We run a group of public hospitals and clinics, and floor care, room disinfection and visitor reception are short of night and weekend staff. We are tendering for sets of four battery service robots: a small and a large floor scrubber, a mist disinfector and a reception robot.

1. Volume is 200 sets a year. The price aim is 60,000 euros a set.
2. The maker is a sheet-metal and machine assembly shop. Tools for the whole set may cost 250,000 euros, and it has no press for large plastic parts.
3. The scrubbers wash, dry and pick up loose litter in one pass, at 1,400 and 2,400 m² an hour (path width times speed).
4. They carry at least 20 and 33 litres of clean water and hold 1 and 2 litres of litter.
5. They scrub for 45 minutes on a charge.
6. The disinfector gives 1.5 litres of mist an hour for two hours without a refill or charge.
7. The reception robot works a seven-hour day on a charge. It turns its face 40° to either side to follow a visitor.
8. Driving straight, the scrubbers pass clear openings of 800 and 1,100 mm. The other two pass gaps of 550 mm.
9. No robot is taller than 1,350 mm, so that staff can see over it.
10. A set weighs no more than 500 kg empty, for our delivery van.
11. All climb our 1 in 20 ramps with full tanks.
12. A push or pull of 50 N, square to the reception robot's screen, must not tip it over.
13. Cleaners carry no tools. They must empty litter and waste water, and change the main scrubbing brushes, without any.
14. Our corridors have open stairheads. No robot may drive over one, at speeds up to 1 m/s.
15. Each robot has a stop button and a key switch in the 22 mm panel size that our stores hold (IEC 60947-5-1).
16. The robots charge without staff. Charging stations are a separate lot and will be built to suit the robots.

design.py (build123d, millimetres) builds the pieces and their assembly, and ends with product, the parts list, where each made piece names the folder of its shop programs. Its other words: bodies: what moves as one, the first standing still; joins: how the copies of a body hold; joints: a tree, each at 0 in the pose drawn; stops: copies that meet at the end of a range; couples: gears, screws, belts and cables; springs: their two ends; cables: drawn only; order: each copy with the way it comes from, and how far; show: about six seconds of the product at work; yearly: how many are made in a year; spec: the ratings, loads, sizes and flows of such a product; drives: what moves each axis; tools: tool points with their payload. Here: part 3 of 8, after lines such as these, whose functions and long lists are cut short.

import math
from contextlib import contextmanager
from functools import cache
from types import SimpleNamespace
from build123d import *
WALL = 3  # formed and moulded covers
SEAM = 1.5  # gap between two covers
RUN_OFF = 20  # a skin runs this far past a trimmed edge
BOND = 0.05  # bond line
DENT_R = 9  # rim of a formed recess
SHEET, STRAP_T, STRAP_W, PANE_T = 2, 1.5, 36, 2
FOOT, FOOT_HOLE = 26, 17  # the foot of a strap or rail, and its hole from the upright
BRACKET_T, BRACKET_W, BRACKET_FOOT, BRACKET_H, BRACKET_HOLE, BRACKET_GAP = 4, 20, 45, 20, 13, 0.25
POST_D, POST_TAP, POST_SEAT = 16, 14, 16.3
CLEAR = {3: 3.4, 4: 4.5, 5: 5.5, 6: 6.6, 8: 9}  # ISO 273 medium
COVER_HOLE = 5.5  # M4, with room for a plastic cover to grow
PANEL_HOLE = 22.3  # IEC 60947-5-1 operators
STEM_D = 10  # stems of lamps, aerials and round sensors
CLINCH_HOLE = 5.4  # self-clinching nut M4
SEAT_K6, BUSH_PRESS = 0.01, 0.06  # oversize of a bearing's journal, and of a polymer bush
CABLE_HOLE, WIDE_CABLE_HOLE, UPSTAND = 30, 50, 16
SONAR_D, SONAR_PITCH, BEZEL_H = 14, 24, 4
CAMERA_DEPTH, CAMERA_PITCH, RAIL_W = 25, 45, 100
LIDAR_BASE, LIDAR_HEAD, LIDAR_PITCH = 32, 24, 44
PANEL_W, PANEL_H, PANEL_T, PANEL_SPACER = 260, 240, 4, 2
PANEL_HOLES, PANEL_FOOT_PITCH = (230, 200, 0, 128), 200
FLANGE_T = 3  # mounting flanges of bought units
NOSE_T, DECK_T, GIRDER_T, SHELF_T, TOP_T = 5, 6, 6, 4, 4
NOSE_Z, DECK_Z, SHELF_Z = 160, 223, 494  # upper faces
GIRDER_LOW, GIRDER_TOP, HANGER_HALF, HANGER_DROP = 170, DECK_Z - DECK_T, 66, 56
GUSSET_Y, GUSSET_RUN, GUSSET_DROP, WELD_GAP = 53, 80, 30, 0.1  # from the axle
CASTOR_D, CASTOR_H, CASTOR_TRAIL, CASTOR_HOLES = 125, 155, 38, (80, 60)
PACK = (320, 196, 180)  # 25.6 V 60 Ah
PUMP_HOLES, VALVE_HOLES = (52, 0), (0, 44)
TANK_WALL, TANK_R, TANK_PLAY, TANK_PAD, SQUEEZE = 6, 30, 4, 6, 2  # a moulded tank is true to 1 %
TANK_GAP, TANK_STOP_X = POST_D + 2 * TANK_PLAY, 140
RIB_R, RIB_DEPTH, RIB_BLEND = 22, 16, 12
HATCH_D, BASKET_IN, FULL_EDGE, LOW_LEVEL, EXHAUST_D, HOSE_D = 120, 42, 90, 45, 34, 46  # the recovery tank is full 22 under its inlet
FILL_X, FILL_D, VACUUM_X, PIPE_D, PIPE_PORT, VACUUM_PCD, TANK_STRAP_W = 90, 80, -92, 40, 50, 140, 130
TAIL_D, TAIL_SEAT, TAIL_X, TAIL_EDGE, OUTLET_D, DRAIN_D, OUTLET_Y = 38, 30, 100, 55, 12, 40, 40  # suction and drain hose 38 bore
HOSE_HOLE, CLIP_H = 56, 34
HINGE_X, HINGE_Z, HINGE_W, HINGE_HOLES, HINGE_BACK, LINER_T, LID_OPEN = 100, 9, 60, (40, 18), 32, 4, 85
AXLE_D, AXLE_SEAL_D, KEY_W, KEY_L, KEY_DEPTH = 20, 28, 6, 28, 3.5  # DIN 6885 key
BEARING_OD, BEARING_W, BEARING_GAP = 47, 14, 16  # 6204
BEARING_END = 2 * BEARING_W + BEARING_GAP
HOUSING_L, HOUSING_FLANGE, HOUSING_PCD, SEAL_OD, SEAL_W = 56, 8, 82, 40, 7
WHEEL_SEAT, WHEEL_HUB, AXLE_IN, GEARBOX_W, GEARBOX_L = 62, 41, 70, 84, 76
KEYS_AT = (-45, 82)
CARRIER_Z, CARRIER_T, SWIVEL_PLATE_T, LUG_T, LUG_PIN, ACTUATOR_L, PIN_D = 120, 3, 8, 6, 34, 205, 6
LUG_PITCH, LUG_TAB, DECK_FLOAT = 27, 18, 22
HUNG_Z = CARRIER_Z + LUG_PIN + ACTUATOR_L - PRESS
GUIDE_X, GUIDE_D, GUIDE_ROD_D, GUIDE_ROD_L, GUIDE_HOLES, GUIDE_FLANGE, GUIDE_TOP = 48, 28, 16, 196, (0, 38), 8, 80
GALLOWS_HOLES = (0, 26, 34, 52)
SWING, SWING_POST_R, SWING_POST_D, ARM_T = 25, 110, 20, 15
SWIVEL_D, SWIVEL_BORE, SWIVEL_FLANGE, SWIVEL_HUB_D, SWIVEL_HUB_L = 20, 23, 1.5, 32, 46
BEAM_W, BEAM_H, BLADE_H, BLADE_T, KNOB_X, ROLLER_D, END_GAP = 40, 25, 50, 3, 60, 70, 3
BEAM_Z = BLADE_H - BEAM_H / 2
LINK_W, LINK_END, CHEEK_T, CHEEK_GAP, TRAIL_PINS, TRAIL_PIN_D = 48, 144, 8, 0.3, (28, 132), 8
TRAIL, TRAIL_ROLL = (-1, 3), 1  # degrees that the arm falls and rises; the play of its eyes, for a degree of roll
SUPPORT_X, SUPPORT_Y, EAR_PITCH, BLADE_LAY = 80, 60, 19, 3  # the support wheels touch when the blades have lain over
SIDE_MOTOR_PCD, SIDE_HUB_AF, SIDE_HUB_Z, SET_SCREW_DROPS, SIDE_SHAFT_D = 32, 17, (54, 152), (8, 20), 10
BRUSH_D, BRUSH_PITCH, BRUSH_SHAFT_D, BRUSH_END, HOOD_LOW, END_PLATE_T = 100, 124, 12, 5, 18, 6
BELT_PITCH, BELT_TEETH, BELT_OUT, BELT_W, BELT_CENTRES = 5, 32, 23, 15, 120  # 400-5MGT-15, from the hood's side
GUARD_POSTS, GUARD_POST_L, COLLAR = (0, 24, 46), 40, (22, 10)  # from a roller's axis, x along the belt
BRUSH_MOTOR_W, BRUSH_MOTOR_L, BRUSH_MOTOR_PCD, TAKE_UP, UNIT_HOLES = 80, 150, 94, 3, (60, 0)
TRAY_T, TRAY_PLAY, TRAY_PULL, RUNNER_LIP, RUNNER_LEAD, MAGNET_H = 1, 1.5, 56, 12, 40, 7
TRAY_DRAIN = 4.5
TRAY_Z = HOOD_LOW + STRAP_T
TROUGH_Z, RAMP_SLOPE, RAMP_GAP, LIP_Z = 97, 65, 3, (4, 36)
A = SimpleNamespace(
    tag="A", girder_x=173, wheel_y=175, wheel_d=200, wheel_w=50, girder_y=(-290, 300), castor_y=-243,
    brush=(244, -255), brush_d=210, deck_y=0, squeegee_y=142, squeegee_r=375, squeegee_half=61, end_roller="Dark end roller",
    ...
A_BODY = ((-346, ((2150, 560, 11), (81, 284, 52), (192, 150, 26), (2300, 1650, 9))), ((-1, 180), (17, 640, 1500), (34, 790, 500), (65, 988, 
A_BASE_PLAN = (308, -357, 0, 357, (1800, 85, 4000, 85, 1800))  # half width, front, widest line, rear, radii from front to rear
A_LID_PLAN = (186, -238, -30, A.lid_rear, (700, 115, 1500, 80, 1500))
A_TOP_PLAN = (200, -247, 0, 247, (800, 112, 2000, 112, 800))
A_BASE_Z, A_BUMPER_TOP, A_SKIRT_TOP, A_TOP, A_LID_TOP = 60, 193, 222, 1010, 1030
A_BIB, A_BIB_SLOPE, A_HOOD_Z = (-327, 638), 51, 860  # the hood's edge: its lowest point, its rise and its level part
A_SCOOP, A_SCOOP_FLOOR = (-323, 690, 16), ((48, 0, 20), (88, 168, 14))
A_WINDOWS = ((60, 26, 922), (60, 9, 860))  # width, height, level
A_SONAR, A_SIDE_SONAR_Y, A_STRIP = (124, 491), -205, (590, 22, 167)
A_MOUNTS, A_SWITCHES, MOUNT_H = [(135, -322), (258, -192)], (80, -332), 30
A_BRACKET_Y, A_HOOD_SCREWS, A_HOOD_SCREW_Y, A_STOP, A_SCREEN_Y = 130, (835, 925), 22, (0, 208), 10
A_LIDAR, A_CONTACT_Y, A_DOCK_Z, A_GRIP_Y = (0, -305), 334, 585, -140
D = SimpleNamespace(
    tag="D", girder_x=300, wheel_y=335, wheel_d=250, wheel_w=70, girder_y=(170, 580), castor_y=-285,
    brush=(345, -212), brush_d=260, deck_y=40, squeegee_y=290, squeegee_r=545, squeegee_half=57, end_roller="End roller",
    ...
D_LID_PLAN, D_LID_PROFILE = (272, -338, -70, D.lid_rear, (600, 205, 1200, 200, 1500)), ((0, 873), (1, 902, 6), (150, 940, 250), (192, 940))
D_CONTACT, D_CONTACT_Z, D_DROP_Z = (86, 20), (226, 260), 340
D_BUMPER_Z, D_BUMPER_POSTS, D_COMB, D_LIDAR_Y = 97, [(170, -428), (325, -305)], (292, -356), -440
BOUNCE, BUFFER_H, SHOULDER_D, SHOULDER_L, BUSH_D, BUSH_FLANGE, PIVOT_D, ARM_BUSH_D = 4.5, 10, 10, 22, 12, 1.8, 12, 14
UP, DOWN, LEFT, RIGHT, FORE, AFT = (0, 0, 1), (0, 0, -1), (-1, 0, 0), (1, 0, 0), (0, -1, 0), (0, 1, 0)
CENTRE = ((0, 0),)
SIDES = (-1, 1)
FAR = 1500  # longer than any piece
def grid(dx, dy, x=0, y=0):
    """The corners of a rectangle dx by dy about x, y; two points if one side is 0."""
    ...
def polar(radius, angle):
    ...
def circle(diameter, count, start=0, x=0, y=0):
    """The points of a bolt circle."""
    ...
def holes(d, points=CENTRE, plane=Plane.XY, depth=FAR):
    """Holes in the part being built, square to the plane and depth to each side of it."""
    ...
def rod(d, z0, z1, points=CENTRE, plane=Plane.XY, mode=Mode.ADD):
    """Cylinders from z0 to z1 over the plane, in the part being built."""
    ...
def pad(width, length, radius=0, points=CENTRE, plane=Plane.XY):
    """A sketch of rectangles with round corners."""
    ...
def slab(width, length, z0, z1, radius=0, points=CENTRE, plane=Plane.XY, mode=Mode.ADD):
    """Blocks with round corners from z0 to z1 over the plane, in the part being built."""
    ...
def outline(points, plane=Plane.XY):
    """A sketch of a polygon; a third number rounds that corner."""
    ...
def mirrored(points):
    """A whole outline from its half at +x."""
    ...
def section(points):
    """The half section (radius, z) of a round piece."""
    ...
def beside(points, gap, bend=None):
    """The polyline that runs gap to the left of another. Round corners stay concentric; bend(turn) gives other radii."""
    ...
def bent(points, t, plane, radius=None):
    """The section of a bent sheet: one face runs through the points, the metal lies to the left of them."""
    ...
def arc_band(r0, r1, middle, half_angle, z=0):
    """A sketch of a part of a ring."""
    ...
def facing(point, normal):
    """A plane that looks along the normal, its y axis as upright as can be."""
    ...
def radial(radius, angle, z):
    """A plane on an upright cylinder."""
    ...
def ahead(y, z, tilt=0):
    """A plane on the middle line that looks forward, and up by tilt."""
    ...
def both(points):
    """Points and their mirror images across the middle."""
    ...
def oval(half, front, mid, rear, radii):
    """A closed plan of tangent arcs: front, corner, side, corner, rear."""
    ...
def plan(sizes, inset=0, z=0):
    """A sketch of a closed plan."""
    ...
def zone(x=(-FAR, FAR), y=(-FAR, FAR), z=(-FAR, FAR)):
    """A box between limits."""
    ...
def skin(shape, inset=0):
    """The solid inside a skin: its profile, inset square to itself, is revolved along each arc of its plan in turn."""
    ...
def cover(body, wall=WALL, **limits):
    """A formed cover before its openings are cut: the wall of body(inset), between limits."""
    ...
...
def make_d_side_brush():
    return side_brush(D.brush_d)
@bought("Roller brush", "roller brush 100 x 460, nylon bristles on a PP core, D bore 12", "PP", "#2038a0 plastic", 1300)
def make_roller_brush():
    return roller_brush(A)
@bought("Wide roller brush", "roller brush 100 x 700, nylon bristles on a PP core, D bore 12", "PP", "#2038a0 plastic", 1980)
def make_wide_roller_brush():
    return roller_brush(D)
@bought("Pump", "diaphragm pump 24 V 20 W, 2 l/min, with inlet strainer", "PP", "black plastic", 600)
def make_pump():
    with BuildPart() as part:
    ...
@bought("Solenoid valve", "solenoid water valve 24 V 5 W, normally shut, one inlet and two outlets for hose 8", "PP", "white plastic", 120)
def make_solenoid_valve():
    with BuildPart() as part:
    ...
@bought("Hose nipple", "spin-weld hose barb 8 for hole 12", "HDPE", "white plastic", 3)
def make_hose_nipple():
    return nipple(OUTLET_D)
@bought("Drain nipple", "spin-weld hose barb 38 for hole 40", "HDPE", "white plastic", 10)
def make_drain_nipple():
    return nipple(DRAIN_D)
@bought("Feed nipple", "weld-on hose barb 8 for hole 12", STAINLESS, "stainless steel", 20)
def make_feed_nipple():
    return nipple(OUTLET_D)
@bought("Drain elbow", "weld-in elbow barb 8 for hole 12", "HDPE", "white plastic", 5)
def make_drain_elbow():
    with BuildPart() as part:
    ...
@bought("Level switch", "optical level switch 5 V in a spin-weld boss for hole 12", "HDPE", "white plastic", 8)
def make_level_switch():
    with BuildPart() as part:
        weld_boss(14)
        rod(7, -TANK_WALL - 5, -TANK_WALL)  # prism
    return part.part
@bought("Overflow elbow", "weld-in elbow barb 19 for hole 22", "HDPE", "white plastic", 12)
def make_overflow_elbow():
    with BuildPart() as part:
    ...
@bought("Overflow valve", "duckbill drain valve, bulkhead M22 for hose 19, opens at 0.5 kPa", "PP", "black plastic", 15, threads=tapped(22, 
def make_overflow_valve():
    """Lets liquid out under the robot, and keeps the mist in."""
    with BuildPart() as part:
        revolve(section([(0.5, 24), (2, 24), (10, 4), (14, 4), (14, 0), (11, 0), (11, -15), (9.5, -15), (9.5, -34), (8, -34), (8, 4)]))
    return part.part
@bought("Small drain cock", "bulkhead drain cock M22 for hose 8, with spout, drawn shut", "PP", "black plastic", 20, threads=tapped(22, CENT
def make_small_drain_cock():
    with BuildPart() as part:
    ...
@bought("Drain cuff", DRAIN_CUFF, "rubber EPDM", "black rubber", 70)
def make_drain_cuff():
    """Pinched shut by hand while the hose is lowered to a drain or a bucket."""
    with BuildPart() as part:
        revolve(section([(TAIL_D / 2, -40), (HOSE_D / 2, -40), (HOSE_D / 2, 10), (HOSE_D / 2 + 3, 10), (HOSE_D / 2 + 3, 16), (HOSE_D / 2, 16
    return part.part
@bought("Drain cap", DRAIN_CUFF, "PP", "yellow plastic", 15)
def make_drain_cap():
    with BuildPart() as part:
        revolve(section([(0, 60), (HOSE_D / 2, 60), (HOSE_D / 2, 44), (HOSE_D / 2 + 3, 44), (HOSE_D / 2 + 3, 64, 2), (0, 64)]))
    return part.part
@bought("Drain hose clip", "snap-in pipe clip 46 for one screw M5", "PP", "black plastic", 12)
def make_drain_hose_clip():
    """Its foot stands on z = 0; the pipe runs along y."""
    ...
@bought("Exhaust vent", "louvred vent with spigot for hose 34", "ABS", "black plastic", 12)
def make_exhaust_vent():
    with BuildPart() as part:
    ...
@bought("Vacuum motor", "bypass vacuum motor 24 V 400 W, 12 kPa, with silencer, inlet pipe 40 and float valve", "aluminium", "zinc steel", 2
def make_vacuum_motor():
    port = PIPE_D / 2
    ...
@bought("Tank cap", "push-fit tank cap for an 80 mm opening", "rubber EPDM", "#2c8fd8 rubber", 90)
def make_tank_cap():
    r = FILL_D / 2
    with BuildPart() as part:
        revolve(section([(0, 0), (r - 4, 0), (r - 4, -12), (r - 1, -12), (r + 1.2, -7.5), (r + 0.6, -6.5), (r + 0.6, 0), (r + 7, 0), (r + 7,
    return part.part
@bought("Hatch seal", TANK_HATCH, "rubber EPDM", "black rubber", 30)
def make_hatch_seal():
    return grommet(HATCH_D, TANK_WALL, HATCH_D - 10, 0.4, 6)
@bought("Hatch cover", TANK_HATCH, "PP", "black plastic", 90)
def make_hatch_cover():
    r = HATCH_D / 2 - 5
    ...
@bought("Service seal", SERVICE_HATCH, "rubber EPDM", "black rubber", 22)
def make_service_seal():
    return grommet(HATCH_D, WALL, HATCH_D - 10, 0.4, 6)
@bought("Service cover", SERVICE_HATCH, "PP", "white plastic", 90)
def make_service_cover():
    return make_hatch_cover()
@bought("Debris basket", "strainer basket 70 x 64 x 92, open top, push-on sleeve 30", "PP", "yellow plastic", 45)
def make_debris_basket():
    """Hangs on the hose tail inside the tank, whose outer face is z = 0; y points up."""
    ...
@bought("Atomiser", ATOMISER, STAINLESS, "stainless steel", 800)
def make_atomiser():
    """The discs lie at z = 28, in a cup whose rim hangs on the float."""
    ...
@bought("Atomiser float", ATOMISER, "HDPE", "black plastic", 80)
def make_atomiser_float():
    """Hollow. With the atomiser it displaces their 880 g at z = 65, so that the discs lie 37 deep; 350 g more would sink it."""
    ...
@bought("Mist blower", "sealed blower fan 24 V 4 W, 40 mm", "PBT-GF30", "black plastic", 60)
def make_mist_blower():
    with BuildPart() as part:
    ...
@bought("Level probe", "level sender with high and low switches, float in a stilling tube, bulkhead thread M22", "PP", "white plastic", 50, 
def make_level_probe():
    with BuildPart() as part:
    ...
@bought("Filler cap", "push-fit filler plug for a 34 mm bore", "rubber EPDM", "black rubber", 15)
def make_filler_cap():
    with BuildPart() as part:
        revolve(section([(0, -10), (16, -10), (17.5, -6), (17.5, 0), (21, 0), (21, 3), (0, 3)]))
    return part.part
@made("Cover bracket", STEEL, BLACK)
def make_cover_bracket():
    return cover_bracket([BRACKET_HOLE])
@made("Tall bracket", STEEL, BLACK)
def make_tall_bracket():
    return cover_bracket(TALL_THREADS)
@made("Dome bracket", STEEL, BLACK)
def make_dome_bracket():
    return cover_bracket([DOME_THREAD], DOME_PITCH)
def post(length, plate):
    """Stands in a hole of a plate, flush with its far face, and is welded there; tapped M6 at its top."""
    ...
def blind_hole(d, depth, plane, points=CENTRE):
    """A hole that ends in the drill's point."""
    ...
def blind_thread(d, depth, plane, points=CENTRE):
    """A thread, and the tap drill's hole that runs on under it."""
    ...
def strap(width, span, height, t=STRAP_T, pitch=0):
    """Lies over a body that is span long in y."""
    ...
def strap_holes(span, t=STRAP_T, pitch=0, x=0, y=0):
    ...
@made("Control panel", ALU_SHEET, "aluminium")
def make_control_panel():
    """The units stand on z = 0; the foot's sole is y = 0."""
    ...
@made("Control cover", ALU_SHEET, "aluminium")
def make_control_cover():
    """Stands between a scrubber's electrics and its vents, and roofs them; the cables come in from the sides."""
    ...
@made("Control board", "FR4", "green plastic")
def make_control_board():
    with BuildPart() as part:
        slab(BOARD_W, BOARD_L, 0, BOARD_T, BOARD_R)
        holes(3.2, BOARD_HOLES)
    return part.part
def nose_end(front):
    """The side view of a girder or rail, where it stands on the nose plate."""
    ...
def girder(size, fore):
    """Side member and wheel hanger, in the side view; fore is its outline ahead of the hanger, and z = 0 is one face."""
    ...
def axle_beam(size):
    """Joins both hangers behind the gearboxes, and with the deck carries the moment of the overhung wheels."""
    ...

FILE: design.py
def deck_holes(size):
    """What the decks of both scrubbers carry."""
    slab(78, 80, -FAR, FAR, 14, both([(size.girder_x + GEARBOX_MID, size.wheel_y)]), mode=Mode.SUBTRACT)
    for y, guide_y in ((size.deck_y, size.guide_y), (size.squeegee_y, 0)):
        slab(46, 84, -FAR, FAR, 21, [(0, y - 19)], mode=Mode.SUBTRACT)  # the actuator comes up through it, pinned to its tool
        holes(GUIDE_D + 0.2, grid(2 * GUIDE_X, 0, 0, y + guide_y))
        holes(4, grid(2 * GUIDE_X, GUIDE_HOLES[1], 0, y + guide_y))
        holes(6, grid(*GALLOWS_HOLES), level(0, 0, y))
    holes(4, [p for x, y in size.packs for p in strap_holes(PACK[1], x=x, y=y)])
    holes(5, grid(PANEL_FOOT_PITCH, 0, 0, size.panel_y + FOOT_HOLE + 2))
    holes(4, grid(*PUMP_HOLES, *size.pump) + grid(*VALVE_HOLES, *size.valve))
    holes(CABLE_HOLE, deck_ways(size))
    holes(POST_SEAT, both(size.posts))


def deck_ways(size):
    """For the cables, and for the hoses that go straight down to the brushes."""
    return size.deck_ways + both([(size.feed[0], size.deck_y + size.feed[1])])


def nose_holes(size):
    holes(CLEAR[8], grid(*CASTOR_HOLES, 0, size.castor_y))
    holes(22.2, both([size.brush]))
    holes(CLEAR[4], [p for at in both([size.brush]) for p in circle(SIDE_MOTOR_PCD, 4, 45, *at)])


def tank_span(size):
    return 2 * (size.tank[1] + TANK_PLAY) + TANK_GAP


def tank_places(size):
    """Of the clean and the recovery tank."""
    return grid(0, size.tank[1] + TANK_GAP, 0, size.tank_y)


def tank_stops(size):
    """Of the short posts round the tanks."""
    pitch = size.tank[1] + TANK_GAP
    return grid(0, 2 * pitch, TANK_STOP_X, size.tank_y) + [(TANK_STOP_X, size.tank_y)] + grid(size.tank[0] + TANK_GAP, pitch, 0, size.tank_y)


def tank_strap_holes(size):
    return strap_holes(tank_span(size), SHEET, TANK_STRAP_W - 40, VACUUM_X, size.tank_y)


def shelf_holes(size):
    holes(CLEAR[6], both(size.posts))
    holes(POST_SEAT, size.top_posts + tank_stops(size))
    holes(4, tank_strap_holes(size))
    holes(WIDE_CABLE_HOLE, size.shelf_ways)
    for recovery, (_, y) in enumerate(tank_places(size)):
        holes(DRAIN_D + 18, [(tank_outlet(size, recovery).origin.X, y + OUTLET_Y)])


@made("Axle housing", ALUMINIUM, "aluminium")
def make_axle_housing():
    seat, seal = BEARING_OD / 2 - 0.01, SEAL_OD / 2  # N7
    inside = [(16, HOUSING_L), (16, HOUSING_L - 3), (seal, HOUSING_L - 3), (seal, BEARING_END + 0.2), (seat, BEARING_END + 0.2), (seat, 1), (seat + 1, 0)]
    with BuildPart() as part:
        revolve(section([*inside, (49, 0), (49, HOUSING_FLANGE), (31, HOUSING_FLANGE), (31, HOUSING_L - 1), (30, HOUSING_L)]))
        holes(CLEAR[6], circle(HOUSING_PCD, 4, 45))
    return part.part


@made("Axle", "steel C45", "zinc steel")
def make_axle():
    r, collar, end = AXLE_D / 2, AXLE_SEAL_D / 2, WHEEL_SEAT + WHEEL_HUB - 1
    groove = [(r, -1.3), (r - 0.5, -1.3), (r - 0.5, 0), (r + SEAT_K6 / 2, 0)]  # DIN 471
    shoulder = [(r + SEAT_K6 / 2, BEARING_END), (collar - 0.5, BEARING_END), (collar, BEARING_END + 1), (collar, WHEEL_SEAT - 4), (collar - 1.5, WHEEL_SEAT), (r, WHEEL_SEAT)]  # DIN 3760 lead-in
    with BuildPart() as part:
        revolve(section([(0, -AXLE_IN), (r - 1, -AXLE_IN), (r, 1 - AXLE_IN), *groove, *shoulder, (r, end - 1), (r - 1, end), (0, end)]))
        slab(KEY_W, KEY_L, r - KEY_DEPTH, r, KEY_W / 2, [(0, z) for z in KEYS_AT], Plane.YZ, Mode.SUBTRACT)
        blind_thread(8, 16, level(end))
    return part.part


@made("Bearing spacer", ALUMINIUM, "aluminium")
def make_bearing_spacer():
    return ring(26, AXLE_D + 0.5, BEARING_GAP)


@made("Outer spacer", ALUMINIUM, "aluminium")
def make_outer_spacer():
    """Between the outer rings, so that the press doesn't push through the balls."""
    return ring(BEARING_OD - 0.3, 41, BEARING_GAP)


@made("Lift guide", ACETAL, "white plastic")
def make_lift_guide():
    """Its flange lies on the deck at z = 0; it is long enough for a single roller's drag not to jam the rod."""
    r, bore = GUIDE_D / 2, GUIDE_ROD_D / 2 + 0.1
    with BuildPart() as part:
        revolve(section([(bore, -44), (bore + 1, -45), (r - 1, -45), (r, -44), (r, 0), (24, 0), (24, GUIDE_FLANGE), (r, GUIDE_FLANGE), (r, GUIDE_TOP), (bore, GUIDE_TOP)]))
        holes(CLEAR[4], grid(*GUIDE_HOLES))
    return part.part


@made("Lift rod", STAINLESS, "stainless steel")
def make_lift_rod():
    with BuildPart() as part:
        rod(GUIDE_ROD_D, 0, GUIDE_ROD_L)
        blind_thread(8, 16, below(0))
    return part.part


def lift_lug(slot):
    """Its tab stands in the carrier; the actuator's pin lies at the top of its eye."""
    eye = PIN_D + 0.3
    with BuildPart() as part:
        extrude(outline(mirrored([(LUG_TAB / 2, -CARRIER_T), (LUG_TAB / 2, 0), (16, 0), (10, LUG_PIN + 10, 8)])), amount=LUG_T / 2, both=True)
        if slot:
            slab(eye, PIN_D + slot, -LUG_T, LUG_T, eye, [(0, LUG_PIN - slot / 2)], mode=Mode.SUBTRACT)
        else:
            holes(eye, [(0, LUG_PIN)])
    return part.part


@made("Lift lug", STAINLESS, "stainless steel")
def make_lift_lug():
    return lift_lug(0)


@made("Float lug", STAINLESS, "stainless steel")
def make_float_lug():
    return lift_lug(DECK_FLOAT)


def carrier_holes(guide_y=0):
    """For the guide rods' screws and the lugs' tabs, in the part being built."""
    holes(CLEAR[8], grid(2 * GUIDE_X, 0, 0, guide_y))
    slab(LUG_T + 0.3, LUG_TAB + 0.3, -FAR, FAR, 0, grid(LUG_PITCH, 0), mode=Mode.SUBTRACT)


@made("Lift gallows", STEEL, "zinc steel")
def make_lift_gallows():
    """Stands on the deck at z = 0, and holds the actuator's rear eye over the origin."""
    pin, (_, _, x, y) = HUNG_Z - DECK_Z, GALLOWS_HOLES
    with BuildPart() as part:
        extrude(bent([(-LUG_T / 2, pin + 24), (-LUG_T / 2, 0), (x + 11, 0)], LUG_T, Plane.XZ), amount=FAR, both=True)
        side = [(y - 24, -1), (y + 24, -1), (y + 24, pin + 22, 25), (-11, pin + 10, 8), (-11, pin - 10, 8), (y - 24, pin - 10, 4)]
        extrude(outline(side, Plane.YZ), amount=FAR, both=True, mode=Mode.INTERSECT)
        holes(PIN_D + 0.3, [(0, pin)], Plane.YZ)
        holes(CLEAR[6], grid(*GALLOWS_HOLES))
    return part.part


@made("Squeegee carrier", STAINLESS, "stainless steel")
def make_squeegee_carrier():
    with BuildPart() as part:
        extrude(outline(mirrored([(GUIDE_X + 16, -24, 10), (GUIDE_X + 26, SWING_POST_R + 4, 20), (30, SWING_POST_R + 26, 20)])), amount=-SWIVEL_PLATE_T)
        carrier_holes()
        with BuildSketch():  # the stop post's slot sets the swing
            SlotArc(Edge.make_circle(SWING_POST_R, start_angle=90.5 - SWING, end_angle=89.5 + SWING), SWING_POST_D + 2)
        extrude(amount=-SWIVEL_PLATE_T, mode=Mode.SUBTRACT)
    return part.part


SWIVEL_FOOT = BLADE_H - SWIVEL_FLANGE - 0.05


@made("Swivel pin", STAINLESS, "stainless steel")
def make_swivel_pin():
    r, collar, top = SWIVEL_D / 2 - 0.02, BLADE_H + SWIVEL_HUB_L + SWIVEL_FLANGE + 0.35, CARRIER_Z - SWIVEL_PLATE_T
    with BuildPart() as part:
        revolve(section([(0, SWIVEL_FOOT), (r - 0.5, SWIVEL_FOOT), (r, SWIVEL_FOOT + 0.5), (r, collar), (15, collar), (15, top), (0, top)]))
        blind_thread(8, 17, below(SWIVEL_FOOT))
    return part.part


@made("Swivel hub", ALUMINIUM, "aluminium")
def make_swivel_hub():
    """Welded into the swing link; its two bushes carry the moment of the raised squeegee."""
    bore, r, top = SWIVEL_BORE / 2, SWIVEL_HUB_D / 2, SWIVEL_HUB_L
    with BuildPart() as part:
        revolve(section([(bore + 0.5, 0), (r - 0.5, 0), (r, 0.5), (r, ARM_T), (r + 3, ARM_T), (r + 3, top), (bore + 0.5, top), (bore, top - 0.5), (bore, 0.5)]))
    return part.part


@made("Swing stop post", ALUMINIUM, "aluminium")
def make_swing_stop_post():
    with BuildPart() as part:
        rod(SWING_POST_D, -ARM_T, CARRIER_Z - BLADE_H - ARM_T)
    return part.part


@made("Swing link", ALUMINIUM, "aluminium")
def make_swing_link():
    """Swings on the swivel at the origin; the arm trails from its two cross pins."""
    with BuildPart() as part:
        extrude(outline(mirrored([(LINK_W / 2, -LINK_W / 2, 22), (LINK_W / 2, LINK_END, 4)])), amount=ARM_T)
        holes(SWIVEL_HUB_D + 0.6)
        holes(SWING_POST_D + 0.4, [(0, SWING_POST_R)])
        holes(TRAIL_PIN_D, [(y, ARM_T / 2) for y in TRAIL_PINS], Plane.YZ)
    return part.part


@made("Squeegee cheek", ALUMINIUM, "aluminium")
def make_squeegee_cheek():
    """In the side view, level with the pins: it turns on the first, and its slot stops on the second."""
    (pivot, stop), eye = TRAIL_PINS, TRAIL_PIN_D + 0.2
    fall, rise = ((stop - pivot) * math.tan(math.radians(abs(angle))) for angle in TRAIL)
    with BuildPart() as part:
        extrude(outline([(pivot - 14, -18, 10), (LINK_END + 66, -18, 10), (LINK_END + 66, 15, 10), (pivot - 14, 15, 10)]), amount=CHEEK_T / 2, both=True)
        for y, up, down in ((pivot, 0, TRAIL_ROLL), (stop, fall, rise)):
            slab(eye, TRAIL_PIN_D + up + down, -CHEEK_T, CHEEK_T, eye, [(y, (up - down) / 2)], mode=Mode.SUBTRACT)
    return part.part


SUPPORT_Z = ROLLER_D / 2 + BLADE_LAY


@made("Support ear", ALUMINIUM, "aluminium")
def make_support_ear():
    """Screwed under the arm's tail; drawn about the support wheel's axle."""
    with BuildPart() as part:
        extrude(outline(mirrored([(16, -14, 10), (16, BLADE_H - SUPPORT_Z)])), amount=-ARM_T)
        holes(8)
        blind_thread(5, 12, Plane((0, BLADE_H - SUPPORT_Z, -ARM_T / 2), RIGHT, AFT), grid(EAR_PITCH, 0))
    return part.part


@made("Squeegee end seal", "rubber NR", "#8a1a20 rubber")
def make_squeegee_end_seal():
    """Shuts the channel between the blades, so that the air is drawn along the floor."""
    with BuildPart() as part:
        slab(BEAM_W + 2 * BLADE_T, BLADE_H - END_GAP, 0, BLADE_T, 2)
    return part.part


@made("End roller", ACETAL, "#f07030 plastic")
def make_end_roller():
    bore, r, h = SHOULDER_D / 2 + 0.1, ROLLER_D / 2, SHOULDER_L - 0.4
    with BuildPart() as part:
        revolve(section([(bore, 0), (10, 0), (12, 2), (r - 3, 2), (r, 5), (r, h - 3), (r - 3, h), (bore, h)]))
    return part.part

@listed("Dark end roller", PIECES["End roller"] | {"finish": "#3a1418 plastic"})
def make_dark_end_roller():
    return make_end_roller()


@listed("Support wheel", PIECES["End roller"] | {"finish": "grey plastic"})
def make_support_wheel():
    return make_end_roller()


def hose_tail(spigot, length):
    """The suction hose's cuff pushes on."""
    r, seat = TAIL_D / 2, TAIL_SEAT / 2 - 0.1
    with BuildPart() as part:
        revolve(section([(12.5, -spigot), (seat - 0.5, -spigot), (seat, 1 - spigot), (seat, 0), (r, 0), (r, length - 4), (r - 1.5, length), (12.5, length)]))
    return part.part


@made("Hose tail", "HDPE", "black plastic")
def make_hose_tail():
    """Spin-welded into the recovery tank, where the basket hangs on its spigot."""
    return hose_tail(28, 32)


@made("Squeegee tail", ALUMINIUM, BLACK)
def make_squeegee_tail():
    """Welded into the beam from below."""
    return hose_tail(BEAM_H - 2, 45)


def brush_hub(across, span, shaft, depth, thread, set_screw):
    """Hexagon bar: the motor's shaft goes in at the top, the brush is screwed on at the foot."""
    low, high = span
    with BuildPart() as part:
        extrude(hexagon(across, low), amount=high - low)
        blind_hole(shaft, depth, level(high))
        holes(set_screw, [(0, -drop) for drop in SET_SCREW_DROPS], radial(across / 2, 90, high), across / 2)
        blind_thread(thread, 2 * thread + 2, below(low))
    return part.part


@made("Side brush hub", ALUMINIUM, "aluminium")
def make_side_brush_hub():
    return brush_hub(SIDE_HUB_AF, SIDE_HUB_Z, SIDE_SHAFT_D, 30, 6, 4)


def hood_x(size):
    """The outer faces of a roller hood's sides."""
    return size.brush_l / 2 + BRUSH_END


def roller_ends(size):
    """Planes on the hood's side at the driven end of each roller; their own x points up."""
    return [Plane((side * hood_x(size), y, BRUSH_D / 2), UP, (side, 0, 0)) for side, y in size.rollers.values()]


def idle_end(size, driven):
    """The same at a roller's other end."""
    return Plane(driven.offset(-2 * hood_x(size)).origin, UP, -driven.z_dir)


def runner_half(size):
    return size.tray[0] / 2 + TRAY_PLAY + STRAP_T


def magnet_seat(size):
    """Inside the hood's side, where the tray's far end stops."""
    return facing((size.tray_side * (CARRIER_T - hood_x(size)), size.tray_y, TRAY_Z + size.tray[1] / 2), (size.tray_side, 0, 0))


ROLLER_SCREWS = grid(*UNIT_HOLES[::-1])


def roller_hood(size):
    """Top, sides and front apron. The tray's runner is its rear wall, and passes out through a notch in one side."""
    x, (front, rear) = hood_x(size), size.hood_y
    with BuildPart() as part:
        extrude(bent(mirrored([(x, HOOD_LOW), (x, CARRIER_Z)]), CARRIER_T, Plane.XZ.offset(-rear), 4), amount=rear - front)
        slab(2 * x - 16, 20, 0, FAR, 0, [(0, front)], mode=Mode.SUBTRACT)  # bend reliefs
        extrude(bent([(front + 14, CARRIER_Z), (front, CARRIER_Z), (front, size.apron_z)], CARRIER_T, Plane.YZ, 4), amount=x - 11, both=True)
        rout(side_cuts(pad(2 * (runner_half(size) + WELD_GAP), 2 * (TRAY_Z + size.tray[1] + 3), 2, [(size.tray_y, 0)]), [size.tray_side]))
        for driven in roller_ends(size):
            holes(COLLAR[0] + 2, CENTRE, driven, CARRIER_T)
            holes(CLEAR[6], ROLLER_SCREWS, driven, CARRIER_T)
            holes(BRUSH_D + 4, CENTRE, idle_end(size, driven), CARRIER_T)  # the brush slides off its shaft through here
            holes(CLEAR[8], size.knobs, idle_end(size, driven), CARRIER_T)
        holes(CLEAR[6], CENTRE, magnet_seat(size), CARRIER_T)
        carrier_holes(size.guide_y)
        holes(OUTLET_D, both([size.feed]))
    return part.part


def bearing_plate(size, corners, motor_hole):
    """Welded on the hood at a roller's driven end; it carries bearing, motor and belt guard, and x points up.

    The motor goes in with its pulley on, and slides in slots to tension the belt; its screws stand clear of pulley and belt.
    """
    belt = Plane.XY.rotated((0, 0, size.belt_lean))
    with BuildPart() as part:
        extrude(outline(corners), amount=END_PLATE_T)
        holes(COLLAR[0] + 2)
        holes(6, ROLLER_SCREWS)
        holes(5, grid(*GUARD_POSTS), belt)
        for width, points in ((motor_hole, [(BELT_CENTRES, 0)]), (CLEAR[5], circle(BRUSH_MOTOR_PCD, 4, 45 - size.belt_lean, BELT_CENTRES))):
            slab(width + 2 * TAKE_UP, width, 0, END_PLATE_T, width, points, belt, Mode.SUBTRACT)
    return part.part


def idler_plate(size, corners):
    """Comes off the shaft with its bearing when two star knobs are undone; x points up."""
    with BuildPart() as part:
        extrude(outline(corners), amount=END_PLATE_T)
        holes(BRUSH_SHAFT_D + 6)
        holes(6, ROLLER_SCREWS)
        holes(8.4, size.knobs)
    return part.part


def drip_trough(size):
    """Spreads the water over the roller's width; the hood's sides shut its ends."""
    count = size.brush_l // 46
    with BuildPart() as part:
        extrude(bent(mirrored([(-14, 16), (-14, 0)]), STRAP_T, Plane.YZ), amount=hood_x(size) - CARRIER_T - BOND, both=True)
        holes(2, [(23 * (k + 0.5), 0) for k in range(-count, count)])
    return part.part


def roller_shaft(size):
    belt = hood_x(size) + BELT_OUT
    end = belt + BELT_W - 0.5
    with BuildPart() as part:
        rod(BRUSH_SHAFT_D, 1.7 - belt, end)
        slab(2, BRUSH_SHAFT_D, -FAR, FAR, 0, [(BRUSH_SHAFT_D / 2, 0)], mode=Mode.SUBTRACT)  # the flat drives brush and pulley
        blind_thread(5, 12, level(end))
    return part.part


def tray_runner(size):
    """The channel that the tray slides in. It stands out of the hood, with its lips cut back, to take the tray's nose."""
    half, x, top = runner_half(size), hood_x(size) - CARRIER_T - BOND, CARRIER_Z - CARRIER_T - HOOD_LOW
    mouth = hood_x(size) + RUNNER_LEAD
    side = [(-x, -1), (mouth, -1), (mouth, 5), (mouth - 12, RUNNER_LIP), (x, RUNNER_LIP), (x, top - 5), (x - 5, top), (5 - x, top), (-x, top - 5)]
    with BuildPart() as part:
        extrude(bent([(-half, RUNNER_LIP), (-half, 0), (half, 0), (half, top)], STRAP_T, Plane.YZ), amount=FAR, both=True)
        extrude(outline([(size.tray_side * u, z) for u, z in side], Plane.XZ), amount=FAR, both=True, mode=Mode.INTERSECT)
        slab(x - 30, 16, 0, STRAP_T, 8, grid(x - 10, 0), mode=Mode.SUBTRACT)  # water and grit fall through
    return part.part


def debris_tray(size):
    """A drawer of magnetic stainless steel, pulled out toward +x by the finger hold under the cover's edge; a magnet keeps it home."""
    (width, height), far, near = size.tray, CARRIER_T + MAGNET_H - hood_x(size), hood_x(size) + 2
    count = size.brush_l // 80
    with BuildPart() as part:
        extrude(bent([(far, height), (far, 0), (near, 0), (near, height - TRAY_T), (near + TRAY_PULL, height - TRAY_T)], TRAY_T, Plane.XZ), amount=width / 2 - 3, both=True)
        extrude(bent(mirrored([(-width / 2, height), (-width / 2, 0)]), TRAY_T, Plane.YZ.offset(far + 3)), amount=near - far - 6)
        holes(TRAY_DRAIN, [(40 * (k + 0.5), 0) for k in range(-count, count)])  # water drains to the squeegee
        slab(24, width - 18, 0, FAR, 8, [(near + TRAY_PULL - 20, 0)], mode=Mode.SUBTRACT)
    return part.part


def squeegee_arm(size):
    """From between its cheeks back over the beam to the support wheels; the swivel is at the origin."""
    r, half = size.squeegee_r, LINK_W / 2 + CHEEK_GAP
    tail = [(SUPPORT_X, r + SUPPORT_Y + 20, 4), (SUPPORT_X - 22, r + SUPPORT_Y + 20, 4), (SUPPORT_X - 22, r + 36, 10)]
    with BuildPart() as part:
        extrude(outline(mirrored([(half, LINK_END + 6), (half, r - 26, 15), (SUPPORT_X, r - 26, 8), *tail])), amount=ARM_T)
        holes(TAIL_D + 1, [(0, r)])
        holes(CLEAR[8], knob_points(size))
        holes(CLEAR[5], ear_points(size))
    return part.part


def ear_points(size):
    return grid(2 * SUPPORT_X - ARM_T, EAR_PITCH, 0, size.squeegee_r + SUPPORT_Y)


def knob_points(size):
    return both([(KNOB_X, math.sqrt(size.squeegee_r**2 - KNOB_X**2))])


def roller_points(size):
    return both([polar(size.squeegee_r, 90 - size.squeegee_half + math.degrees(16 / size.squeegee_r))])


def blade_screws(size, radius):
    return [radial(radius, 90 + share * size.squeegee_half, BEAM_Z) for share in (-0.88, -0.3, 0.3, 0.88)]


def squeegee_beam(size):
    r = size.squeegee_r
    with BuildPart() as part:
        extrude(arc_band(r - BEAM_W / 2, r + BEAM_W / 2, 90, size.squeegee_half, BLADE_H - BEAM_H), amount=BEAM_H, dir=UP)
        holes(TAIL_SEAT, [(0, r)])
        holes(8, knob_points(size) + roller_points(size))
        for plane in blade_screws(size, r):
            holes(CLEAR[5], plane=plane, depth=BEAM_W)
    return part.part


def squeegee_strip(size, side, gap, t, low, notches=0):
    """A blade or its clamp band, gap away from the front (-1) or the rear (1) of the beam."""
    near = size.squeegee_r + side * (BEAM_W / 2 + gap)
    with BuildPart() as part:
        extrude(arc_band(*sorted((near, near + side * t)), 90, size.squeegee_half, low), amount=BLADE_H - low, dir=UP)
        pierce(CLEAR[5], blade_screws(size, near))
        for k in range(notches):  # water passes under the front blade
            slab(8, 16, -2 * t, 2 * t, plane=radial(near, 90 + size.squeegee_half * ((2 * k + 1) / notches - 1), 0), mode=Mode.SUBTRACT)
    return part.part


def tank_body(width, length, height, inset=0):
    with BuildPart() as part:
        slab(width - 2 * inset, length - 2 * inset, inset, height - inset)
        fillet(part.edges(), TANK_R - inset)
    return part.part


@cache
def ribbed_tank(sizes, ribs, inset=0):
    """Grooves stiffen the walls against the vacuum; those in the floor stop short, so that it drains."""
    (_, length, height), r, proud = sizes, RIB_R + inset, RIB_R - RIB_DEPTH
    y, top = length / 2 + proud, height + proud
    with BuildPart() as part:
        add(tank_body(*sizes, inset))
        for x in ribs:
            with BuildLine() as hoop:
                FilletPolyline((x, -y, -r), (x, -y, top), (x, y, top), (x, y, -r), radius=TANK_R + proud)
            with BuildSketch(level(-r, x, -y)):
                Circle(r)
            sweep(path=hoop.wire(), mode=Mode.SUBTRACT)
            fillet(part.edges(Select.NEW), RIB_BLEND - inset)
            with BuildSketch(level(-proud, x)):
                SlotCenterToCenter(length - 140, 2 * r, rotation=90)
                split(bisect_by=Plane.YZ)
            revolve(axis=Axis((x, 0, -proud), AFT), mode=Mode.SUBTRACT)
            fillet(part.edges(Select.NEW), RIB_BLEND - inset)
    return part.part


def tank_inlet(size):
    """High on the rear wall of the recovery tank."""
    return facing((TAIL_X, size.tank[1] / 2, size.tank[2] - TAIL_EDGE), AFT)


def tank_outlet(size, recovery):
    """In the floor, so that the tank runs empty."""
    return below(0, size.drain_x if recovery else TAIL_X, OUTLET_Y)


def tank_switch(size, recovery):
    """In the end wall, where the recovery tank is full or the clean tank nearly empty."""
    return facing((size.tank[0] / 2, OUTLET_Y, size.tank[2] - FULL_EDGE if recovery else LOW_LEVEL), RIGHT)


def hatch_cuts(size):
    with BuildSketch() as sketch:
        Circle(HATCH_D / 2)
    return [(level(size.tank[2] - 2 * TANK_WALL, FILL_X), sketch.sketch)]


def tank(size, recovery):
    """The clean and the recovery tank come from one mould."""
    with BuildPart() as part:
        add(ribbed_tank(size.tank, size.ribs))
        add(ribbed_tank(size.tank, size.ribs, TANK_WALL), mode=Mode.SUBTRACT)
        pierce(OUTLET_D, [tank_switch(size, recovery)])
        if recovery:
            rout(hatch_cuts(size))
            pierce(PIPE_PORT, [level(size.tank[2], VACUUM_X)])
            pierce(TAIL_SEAT, [tank_inlet(size)])
            pierce(DRAIN_D, [tank_outlet(size, recovery)])
        else:
            pierce(FILL_D, [level(size.tank[2], FILL_X)])
            pierce(OUTLET_D, [tank_outlet(size, recovery)])
            pierce(3, [level(size.tank[2], FILL_X, 58)])  # vent
    return part.part


def tank_strap(size):
    """Holds both tanks down and carries the vacuum motor."""
    y = (size.tank[1] + TANK_GAP) / 2
    with BuildPart() as part:
        add(strap(TANK_STRAP_W, tank_span(size), size.tank[2] + TANK_PAD - SQUEEZE, SHEET, TANK_STRAP_W - 40))
        holes(PIPE_D + 2, [(0, y)])
        holes(CLINCH_HOLE, circle(VACUUM_PCD, 4, 45, 0, y))
    return part.part


@made("Tank pad", "foam", "black rubber")
def make_tank_pad():
    """Closed-cell EPDM: takes up the moulded tank's height under the strap."""
    return ring(100, PIPE_PORT + 12, TANK_PAD)


def hinge_holes(size, leaf):
    """Of the fixed (1) or the moving (-1) leaves."""
    return both(grid(HINGE_HOLES[0], 0, HINGE_X, size.lid_rear + HINGE_BACK + leaf * HINGE_HOLES[1]))


def lid_liner(size, sizes):
    """The ring under a lid's rim, with a tongue for each hinge and an ear for each check cord."""
    x, y = size.stay
    with BuildPart() as part:
        extrude(plan(sizes), amount=LINER_T, dir=UP)
        slab(HINGE_W, 60, 0, LINER_T, 3, both([(HINGE_X, size.lid_rear + HINGE_BACK - 39)]))
        extrude(plan(sizes, 30), amount=LINER_T, dir=UP, mode=Mode.SUBTRACT)
        slab(sizes[0] - x, 20, 0, LINER_T, 4, both([((sizes[0] + x) / 2 - 12, y)]))
        holes(COVER_HOLE, both([size.stay]))
        holes(4, hinge_holes(size, -1))
        holes(13, size.top_posts)
    return part.part


LID_HINGE = "cranked torque hinge 60 x 52, 6 N m, stop at 85 degrees"


@bought("Hinge base", LID_HINGE, "zinc", "zinc steel", 60)
def make_hinge_base():
    with BuildPart() as part:
        extrude(outline([(-4.5, 3.2), (0, 0), (26, 0), (26, FLANGE_T), (7, FLANGE_T), (3, 19), (-2.88, 19), (-2.4, 13.5), (-4.5, 11)], Plane.YZ), amount=HINGE_W / 2, both=True)
        slab(36, 16, 0, 20, mode=Mode.SUBTRACT)
        rod(6, -20, 20, [(0, HINGE_Z)], Plane.YZ)
        holes(CLEAR[4], grid(HINGE_HOLES[0], 0, 0, HINGE_HOLES[1]))
    return part.part


@bought("Hinge leaf", LID_HINGE, "zinc", "zinc steel", 45)
def make_hinge_leaf():
    with BuildPart() as part:
        slab(HINGE_W, 19, LINER_T, LINER_T + FLANGE_T, 0, [(0, -16.5)])
        slab(35.8, 8, LINER_T, LINER_T + FLANGE_T, 0, [(0, -5)])
        rod(12, -17.9, 17.9, [(0, HINGE_Z)], Plane.YZ)
        holes(6.04, [(0, HINGE_Z)], Plane.YZ)
        holes(CLEAR[4], grid(HINGE_HOLES[0], 0, 0, -HINGE_HOLES[1]))
    return part.part


@made("Large battery strap", STAINLESS, "stainless steel")
def make_large_battery_strap():
    return strap(STRAP_W, *PACK[1:])


@made("A girder", STEEL, BLACK)
@deburred(GIRDER_T)
def make_a_girder():
    y = A.deck_y + A_MOTOR_Y
    relief = [(y + u, *rest) for u, *rest in mirrored([(-45, GIRDER_LOW), (-20, GIRDER_LOW + 14, 20)])]  # over the raised roller motor
    return girder(A, nose_end(A.girder_y[0]) + relief)


@made("A axle beam", STEEL, BLACK)
@deburred(GIRDER_T)
def make_a_axle_beam():
    return axle_beam(A)


@made("A top post", STEEL, BLACK)
def make_a_top_post():
    return post(A.top_z - TOP_T - SHELF_Z, SHELF_T)


@made("A squeegee arm", ALUMINIUM, "aluminium")
@deburred(ARM_T)
def make_a_squeegee_arm():
    return squeegee_arm(A)


@made("A squeegee beam", "aluminium 6063-T6", BLACK)
def make_a_squeegee_beam():
    return squeegee_beam(A)


@made("A front blade", "rubber NR", "#8a1a20 rubber")
def make_a_front_blade():
    return squeegee_strip(A, -1, 0, BLADE_T, 0, 6)


@made("A rear blade", "rubber NR", "#8a1a20 rubber")
def make_a_rear_blade():
    return squeegee_strip(A, 1, 0, BLADE_T, 0)


@made("A front band", STAINLESS, "stainless steel")
@deburred(SHEET)
def make_a_front_band():
    return squeegee_strip(A, -1, BLADE_T, SHEET, BLADE_H - BEAM_H)


@made("A rear band", STAINLESS, "stainless steel")
@deburred(SHEET)
def make_a_rear_band():
    return squeegee_strip(A, 1, BLADE_T, SHEET, BLADE_H - BEAM_H)


@made("A clean tank", "HDPE", "#dfe8ee plastic")
def make_a_clean_tank():
    return tank(A, recovery=False)


@made("A recovery tank", "HDPE", "#5a5f66 plastic")
def make_a_recovery_tank():
    return tank(A, recovery=True)


@made("A tank strap", STAINLESS, "stainless steel")
def make_a_tank_strap():
    return tank_strap(A)


@made("A lid liner", ALU_SHEET, GREY)
@deburred(LINER_T)
def make_a_lid_liner():
    return lid_liner(A, A_LID_PLAN)


@made("D girder", STEEL, BLACK)
@deburred(GIRDER_T)
def make_d_girder():
    return girder(D, [(D.girder_y[0], GIRDER_TOP), (D.girder_y[0], GIRDER_LOW + 15, 10)])


@made("D axle beam", STEEL, BLACK)
@deburred(GIRDER_T)
def make_d_axle_beam():
    return axle_beam(D)


@made("D top post", STEEL, BLACK)
def make_d_top_post():
    return post(D.top_z - TOP_T - SHELF_Z, SHELF_T)


@made("D squeegee arm", ALUMINIUM, "aluminium")
@deburred(ARM_T)
def make_d_squeegee_arm():
    return squeegee_arm(D)


@made("D squeegee beam", "aluminium 6063-T6", BLACK)
def make_d_squeegee_beam():
    return squeegee_beam(D)


@made("D front blade", "rubber NR", "#8a1a20 rubber")
def make_d_front_blade():
    return squeegee_strip(D, -1, 0, BLADE_T, 0, 6)


@made("D rear blade", "rubber NR", "#8a1a20 rubber")
def make_d_rear_blade():
    return squeegee_strip(D, 1, 0, BLADE_T, 0)


@made("D front band", STAINLESS, "stainless steel")
@deburred(SHEET)
def make_d_front_band():
    return squeegee_strip(D, -1, BLADE_T, SHEET, BLADE_H - BEAM_H)


@made("D rear band", STAINLESS, "stainless steel")
@deburred(SHEET)
def make_d_rear_band():
    return squeegee_strip(D, 1, BLADE_T, SHEET, BLADE_H - BEAM_H)


@made("D clean tank", "HDPE", "#dfe8ee plastic")
def make_d_clean_tank():
    return tank(D, recovery=False)


@made("D recovery tank", "HDPE", "#5a5f66 plastic")
def make_d_recovery_tank():
    return tank(D, recovery=True)


@made("D tank strap", STAINLESS, "stainless steel")
def make_d_tank_strap():
    return tank_strap(D)


@made("D lid liner", ALU_SHEET, PALE)
@deburred(LINER_T)
def make_d_lid_liner():
    return lid_liner(D, D_LID_PLAN)


@made("Stub post", STEEL, BLACK)
def make_stub_post():
    """Hangs the bumper plate, and stands in the shelf round the tanks."""
    with BuildPart() as part:
        rod(POST_D, 0, NOSE_Z - NOSE_T - D_BUMPER_Z)
    return part.part


@made("Shelf post", STEEL, BLACK)
def make_shelf_post():
    return post(SHELF_Z - SHELF_T - DECK_Z, DECK_T)


# ================================================================ A: frame and brush deck
@made("A deck", STEEL, BLACK)
@deburred(DECK_T)
def make_a_deck():
    with BuildPart() as part:
        extrude(outline(mirrored([(212, -328, 20), (212, -222, 20), (264, -222, 8), (264, 322, 80)])), amount=-DECK_T)
        deck_holes(A)
        holes(14, both(A_MOUNTS))
    return part.part


@made("A nose plate", STEEL, BLACK)
@deburred(NOSE_T)
def make_a_nose_plate():
    with BuildPart() as part:
        extrude(outline(mirrored([(150, -338), (278, -324, 60), (278, -174, 8)])), amount=-NOSE_T)
        nose_holes(A)
        holes(CLEAR[6], both(A_MOUNTS))
        holes(3, both(grid(20, 0, *A_SWITCHES)))
        holes(CLEAR[3], grid(LIDAR_PITCH, 0, *A_LIDAR))
    return part.part


@made("A shelf", STEEL, BLACK)
def make_a_shelf():
    with BuildPart() as part:
        slab(504, 620, -SHELF_T, 0, 100)
        slab(PANEL_W + 20, 38, -SHELF_T, 0, 8, [(0, 300)])  # roofs the control panel
        shelf_holes(A)
        holes(4, grid(*CONTACT_HOLES), below(0, 0, A_CONTACT_Y))
    return part.part


@made("A top plate", STEEL, GREY)
@deburred(TOP_T)
def make_a_top_plate():
    with BuildPart() as part:
        extrude(plan(A_TOP_PLAN), amount=TOP_T, dir=DOWN)
        slab(310, 310, -FAR, FAR, 70, [(0, -15)], mode=Mode.SUBTRACT)
        holes(CLEAR[6], A.top_posts)
        holes(4, hinge_holes(A, 1))
        holes(COVER_HOLE, hinge_holes(A, -1) + both([A.stay]))
        holes(PANEL_HOLE, [A_STOP])
    return part.part


@cache
def a_hood_seat():
    """The plane of the bracket behind the right seam of hood and shells, at its lower screws."""
    low, high = (touch(a_body(WALL + BRACKET_GAP), (0, -A_HOOD_SCREW_Y - 10, z), RIGHT).origin for z in A_HOOD_SCREWS)
    return facing((low.X, 0, low.Z), Vector(AFT).cross(high - low))


def a_hood_screws(rows):
    """Seats of the screws in a front half, in the shell (row 0) or the hood (1, 2)."""
    seat = a_hood_seat()
    points = [seat.from_local_coords((-A_HOOD_SCREW_Y, row * (A_HOOD_SCREWS[1] - A_HOOD_SCREWS[0]) / 2)) for row in rows]
    hits = [touch(a_body(0), point, seat.z_dir).origin for point in points]
    return [facing((side * (p.X + 0.15), p.Y, p.Z), (side * seat.z_dir.X, 0, seat.z_dir.Z)) for p in hits for side in SIDES]


A_HOOD_NUTS = both([(A_HOOD_SCREW_Y, row * (A_HOOD_SCREWS[1] - A_HOOD_SCREWS[0]) / 2) for row in range(3)])


@made("A hood bracket", STEEL, BLACK)
def make_a_hood_bracket():
    seat, rise, top = a_hood_seat(), A_HOOD_SCREWS[1] - A_HOOD_SCREWS[0], A.top_z - TOP_T
    low, high = (seat.from_local_coords((0, v)) for v in (-10, rise + 14))
    with BuildPart() as part:
        extrude(bent([(low.X, low.Z), (high.X, high.Z), (194, top), (179, top)], SHEET, Plane.XZ), amount=A_HOOD_SCREW_Y + 10, both=True)
        holes(CLINCH_HOLE, A_HOOD_NUTS, seat, SHEET + 1)
    return part.part


A_CAMERAS = (ahead(-272, 868, -40), ahead(-283, A_WINDOWS[0][2]))


@made("A camera rail", STEEL, BLACK)
def make_a_camera_rail():
    back, top = A_CAMERAS[1].origin.Y + CAMERA_DEPTH, A.top_z - TOP_T
    low = A_CAMERAS[0].offset(-CAMERA_DEPTH)
    foot = low.from_local_coords((0, -14))
    knee = low.from_local_coords((0, (back - low.origin.Y) / low.y_dir.Y))
    with BuildPart() as part:
        extrude(bent([(-180, top), (-215, top), (back, 945), (back, knee.Z), (foot.Y, foot.Z)], SHEET, Plane.YZ), amount=RAIL_W / 2, both=True)
        for camera in A_CAMERAS:
            holes(CLEAR[3], grid(CAMERA_PITCH, 0), camera.offset(-CAMERA_DEPTH), SHEET + 1)
    return part.part


A_ROLLER_Y = A.rollers["roller"][1]
A_MOTOR_Y = A_ROLLER_Y + polar(BELT_CENTRES, A.belt_lean)[1]


@made("A roller hood", STAINLESS, BLACK)
@deburred(CARRIER_T)
def make_a_roller_hood():
    """The motor lies half sunk in it, over the tray, so that it passes under girder and bumper."""
    with BuildPart() as part:
        add(roller_hood(A))
        add(zone((-FAR, BRUSH_MOTOR_L + 8 - hood_x(A)), (round(A_MOTOR_Y) - BRUSH_MOTOR_W / 2 - 4, FAR), (TRAY_Z + A.tray[1] + 4, FAR)), mode=Mode.SUBTRACT)
    return part.part


@made("A tray runner", STAINLESS, BLACK)
@deburred(STRAP_T)
def make_a_tray_runner():
    with BuildPart() as part:
        add(tray_runner(A))
        add(zone(x=(-FAR, BRUSH_MOTOR_L + 8 - hood_x(A)), z=(STRAP_T + A.tray[1] + 4, FAR)), mode=Mode.SUBTRACT)  # under the motor
    return part.part


@made("A bearing plate", STAINLESS, BLACK)
def make_a_bearing_plate():
    """The motor drops into its fork from above."""
    rise, back = polar(BELT_CENTRES, A.belt_lean)
    with BuildPart() as part:
        add(bearing_plate(A, [(-20, -42, 8), (-20, 46, 8), (9, 68, 8), (9, 150, 6), (98, 150, 6), (98, 60, 8), (58, 30, 8), (58, -42, 8)], 34))
        slab(BRUSH_MOTOR_W, 32, 0, END_PLATE_T, 0, [(rise + BRUSH_MOTOR_W / 2, back)], mode=Mode.SUBTRACT)
    return part.part


@made("A idler plate", STAINLESS, "stainless steel")
def make_a_idler_plate():
    low = HOOD_LOW - BRUSH_D / 2
    return idler_plate(A, [(low, 56, 8), (low, -56, 8), (16, -56, 8), (16, -134, 8), (62, -134, 8), (62, 56, 8)])


@made("A belt guard", "PA12", "black plastic")
def make_a_belt_guard():
    """Its rim stands over the bearing plate at z = 0, with the roller's axis at the origin; x points up."""
    belt, length = Plane.XY.rotated((0, 0, A.belt_lean)), BELT_CENTRES + TAKE_UP
    with BuildPart() as part:
        for width, top, mode in ((61 + 2 * WALL, GUARD_POST_L + WALL, Mode.ADD), (61, GUARD_POST_L, Mode.SUBTRACT)):
            slab(length + width, width, 1, top, width, [(length / 2, 0)], belt, mode)
        fillet(part.edges().group_by(Axis.Z)[-1], WALL)
        slab(28, UNIT_HOLES[0] + 20, 0, 10, mode=Mode.SUBTRACT)  # over the bearing's flange
        holes(CLEAR[5], grid(*GUARD_POSTS), belt)
    return part.part


@made("A drip trough", STAINLESS, BLACK)
def make_a_drip_trough():
    return drip_trough(A)


@made("A roller shaft", STAINLESS, "stainless steel")
def make_a_roller_shaft():
    return roller_shaft(A)


@made("A debris tray", "stainless steel 430", "stainless steel")
@deburred(TRAY_T, holes_too=True)
def make_a_debris_tray():
    return debris_tray(A)


def a_ramp_seat():
    """The face up which the roller throws the litter into the tray; its origin lies on the floor."""
    run, rise = polar(1, RAMP_SLOPE)
    return ahead(A_ROLLER_Y + (BRUSH_D / 2 * (1 - run) + RAMP_GAP) / rise, 0, 90 - RAMP_SLOPE)


def ramp_strip(width, heights, t):
    low, high = (round(z / math.sin(math.radians(RAMP_SLOPE))) for z in heights)
    with BuildPart() as part:
        slab(width, high - low, -t, 0, 0, [(0, (low + high) / 2)])
    return part.part


@made("A litter ramp", STAINLESS, BLACK)
@deburred(STRAP_T)
def make_a_litter_ramp():
    return ramp_strip(2 * (hood_x(A) - CARRIER_T - BOND), (HOOD_LOW, TRAY_Z + A.tray[1] - 1), STRAP_T)


@made("A ramp lip", "rubber NR", "black rubber")
def make_a_ramp_lip():
    """Carries the ramp on down to 2 over the floor, and gives way to bumps."""
    return ramp_strip(A.brush_l, LIP_Z, BLADE_T)


# ================================================================ A: covers
def a_body(inset):
    return skin(A_BODY, inset)


def dent(plane, floor, slope, inset):
    """The room of a formed recess, which widens from its floor outwards."""
    with BuildPart() as part:
        with BuildSketch(plane.offset(-inset)):
            add(floor)
            if inset:
                offset(amount=inset * math.tan(math.radians(45 - slope / 2)))
        extrude(amount=50, taper=-slope)
        fillet(part.faces().sort_by(Axis(plane.origin, plane.z_dir))[0].edges(), 5 + inset)
    return part.part


@cache
def a_hood_body(inset):
    with BuildPart() as part:
        add(a_body(inset))
        add(dent(ahead(*A_SCOOP), outline(mirrored(A_SCOOP_FLOOR)), 45, inset), mode=Mode.SUBTRACT)
        fillet(part.edges(Select.NEW), DENT_R - inset)
    return part.part


def a_bib_cuts(away):
    """The seam between hood and front shell: what lies above (1) or below (-1) it."""
    (y, z), run = A_BIB, 1 / math.tan(math.radians(A_BIB_SLOPE))
    edge = beside([(y - 40 * run, z - 40), (y + (A_HOOD_Z - z) * run, A_HOOD_Z, 80), (40, A_HOOD_Z)], -away * SEAM / 2)
    far = A_HOOD_Z + 40 if away > 0 else z - 80
    return side_cuts(outline([*edge, (edge[-1][0], far), (edge[0][0], far)]))


def a_bib_slope(away):
    """The same seam across the front, seen along its slope."""
    return [(ahead(*A_BIB, -A_BIB_SLOPE).offset(-240), pad(FAR / 2, 20, 0, [(0, away * (10 - SEAM / 2))]))]


def a_shell_seats():
    return [flanks(a_body(0), [-A_BRACKET_Y], z + BRACKET_HOLE) for z in (DECK_Z, SHELF_Z)]


def a_sonars():
    front = [touch(a_body(0), (x, 0, z), FORE) for x, z in both([A_SONAR])]
    return front + [on_end(plane) for plane in flanks(a_body(0), [A_SIDE_SONAR_Y], A_SONAR[1], False)]


@made("A front shell", "ABS", WHITE)
def make_a_front_shell():
    with BuildPart() as part:
        add(cover(a_body, y=(-FAR, -SEAM / 2), z=(A_SKIRT_TOP + SEAM, A_HOOD_Z)))
        rout(a_bib_cuts(1))
        pierce(SONAR_D, a_sonars(), SONAR_HOLES)
        pierce(COVER_HOLE, sum(a_shell_seats(), a_hood_screws([0])))
    return part.part


def a_rear_shell_cuts():
    hoses = pad(HOSE_D + 12, HOSE_D + 12, 24, [(-TAIL_X, SHELF_Z + A.tank[2] - TAIL_EDGE)])
    vents = pad(90, 8, 4, [(x, 280 + 18 * k) for x in (-55, 55) for k in range(5)])  # they face the blank back of the control cover
    contacts = pad(D_CONTACT[0] + 2, D_CONTACT[1] + 2, 9, [(0, SHELF_Z - DECK_Z + z) for z in D_CONTACT_Z])
    return [(FRONT_VIEW, sketch) for sketch in (hoses, vents, contacts)]


def a_key_seat():
    return touch(a_body(0), (90, 0, 700), FORE)


def a_drain_seats():
    """Of the drain hose's grommet and its clip."""
    return [touch(a_body(0), (-x, 0, z), FORE) for x, z in (A.drain_exit, A.drain_clip)]


def a_dock_seat():
    return touch(a_body(0), (0, 0, A_DOCK_Z), FORE)


def exhaust_z(size):
    """The level of the vacuum motor's exhaust."""
    return SHELF_Z + size.tank[2] + TANK_PAD - SQUEEZE + SHEET + 28


def a_vent_seat():
    return touch(a_body(0), (-VACUUM_X, 0, exhaust_z(A)), FORE)


@made("A rear shell", "ABS", WHITE)
def make_a_rear_shell():
    """Drawn facing forward, like the front shell whose shape it has"""
    with BuildPart() as part:
        add(cover(a_body, y=(-FAR, -SEAM / 2), z=(A_SKIRT_TOP + SEAM, A_HOOD_Z - SEAM / 2)))
        rout(a_rear_shell_cuts())
        for d, seat in zip((PANEL_HOLE, HOSE_HOLE, CLEAR[5]), (a_key_seat(), *a_drain_seats())):
            pierce(d, [seat])
        pierce(STEM_D, [a_dock_seat()])
        pierce(COVER_HOLE, sum(a_shell_seats(), a_hood_screws([0])))
    return part.part


def windows(sizes, radius=4):
    return [(FRONT_VIEW, pad(width, height, radius, [(0, z)])) for width, height, z in sizes]


def a_hood_cuts():
    return windows([*A_WINDOWS, (30, 8, A_TOP - 9)])  # the last is the finger notch under the lid


@made("A hood", "ABS", GREY)
def make_a_hood():
    with BuildPart() as part:
        add(cover(a_hood_body, y=(-FAR, -SEAM / 2), z=(A_BIB[1] - 10, A_TOP)))
        rout(a_bib_cuts(-1) + a_hood_cuts())
        pierce(COVER_HOLE, a_hood_screws([1, 2]))
    return part.part


def a_rear_hood_cuts():
    return [(FRONT_VIEW, pad(120, 8, 4, [(0, 895 + 18 * k) for k in range(3)]))]  # the vacuum motor's cooling air


@made("A rear hood", "ABS", GREY)
def make_a_rear_hood():
    with BuildPart() as part:
        add(cover(a_body, y=(-FAR, -SEAM / 2), z=(A_HOOD_Z + SEAM / 2, A_TOP)))
        rout(a_rear_hood_cuts())
        pierce(EXHAUST_D, [a_vent_seat()])
        pierce(COVER_HOLE, a_hood_screws([1, 2]))
    return part.part


def a_base_body(top, radius, inset):
    return skin((oval(*A_BASE_PLAN), ((-1.5, A_BASE_Z - RUN_OFF), (2.5, top, radius), (30, top))), inset)


def a_bumper_body(inset):
    return a_base_body(A_BUMPER_TOP, 13, inset)


def a_skirt_body(inset):
    return a_base_body(A_SKIRT_TOP, 7, inset)
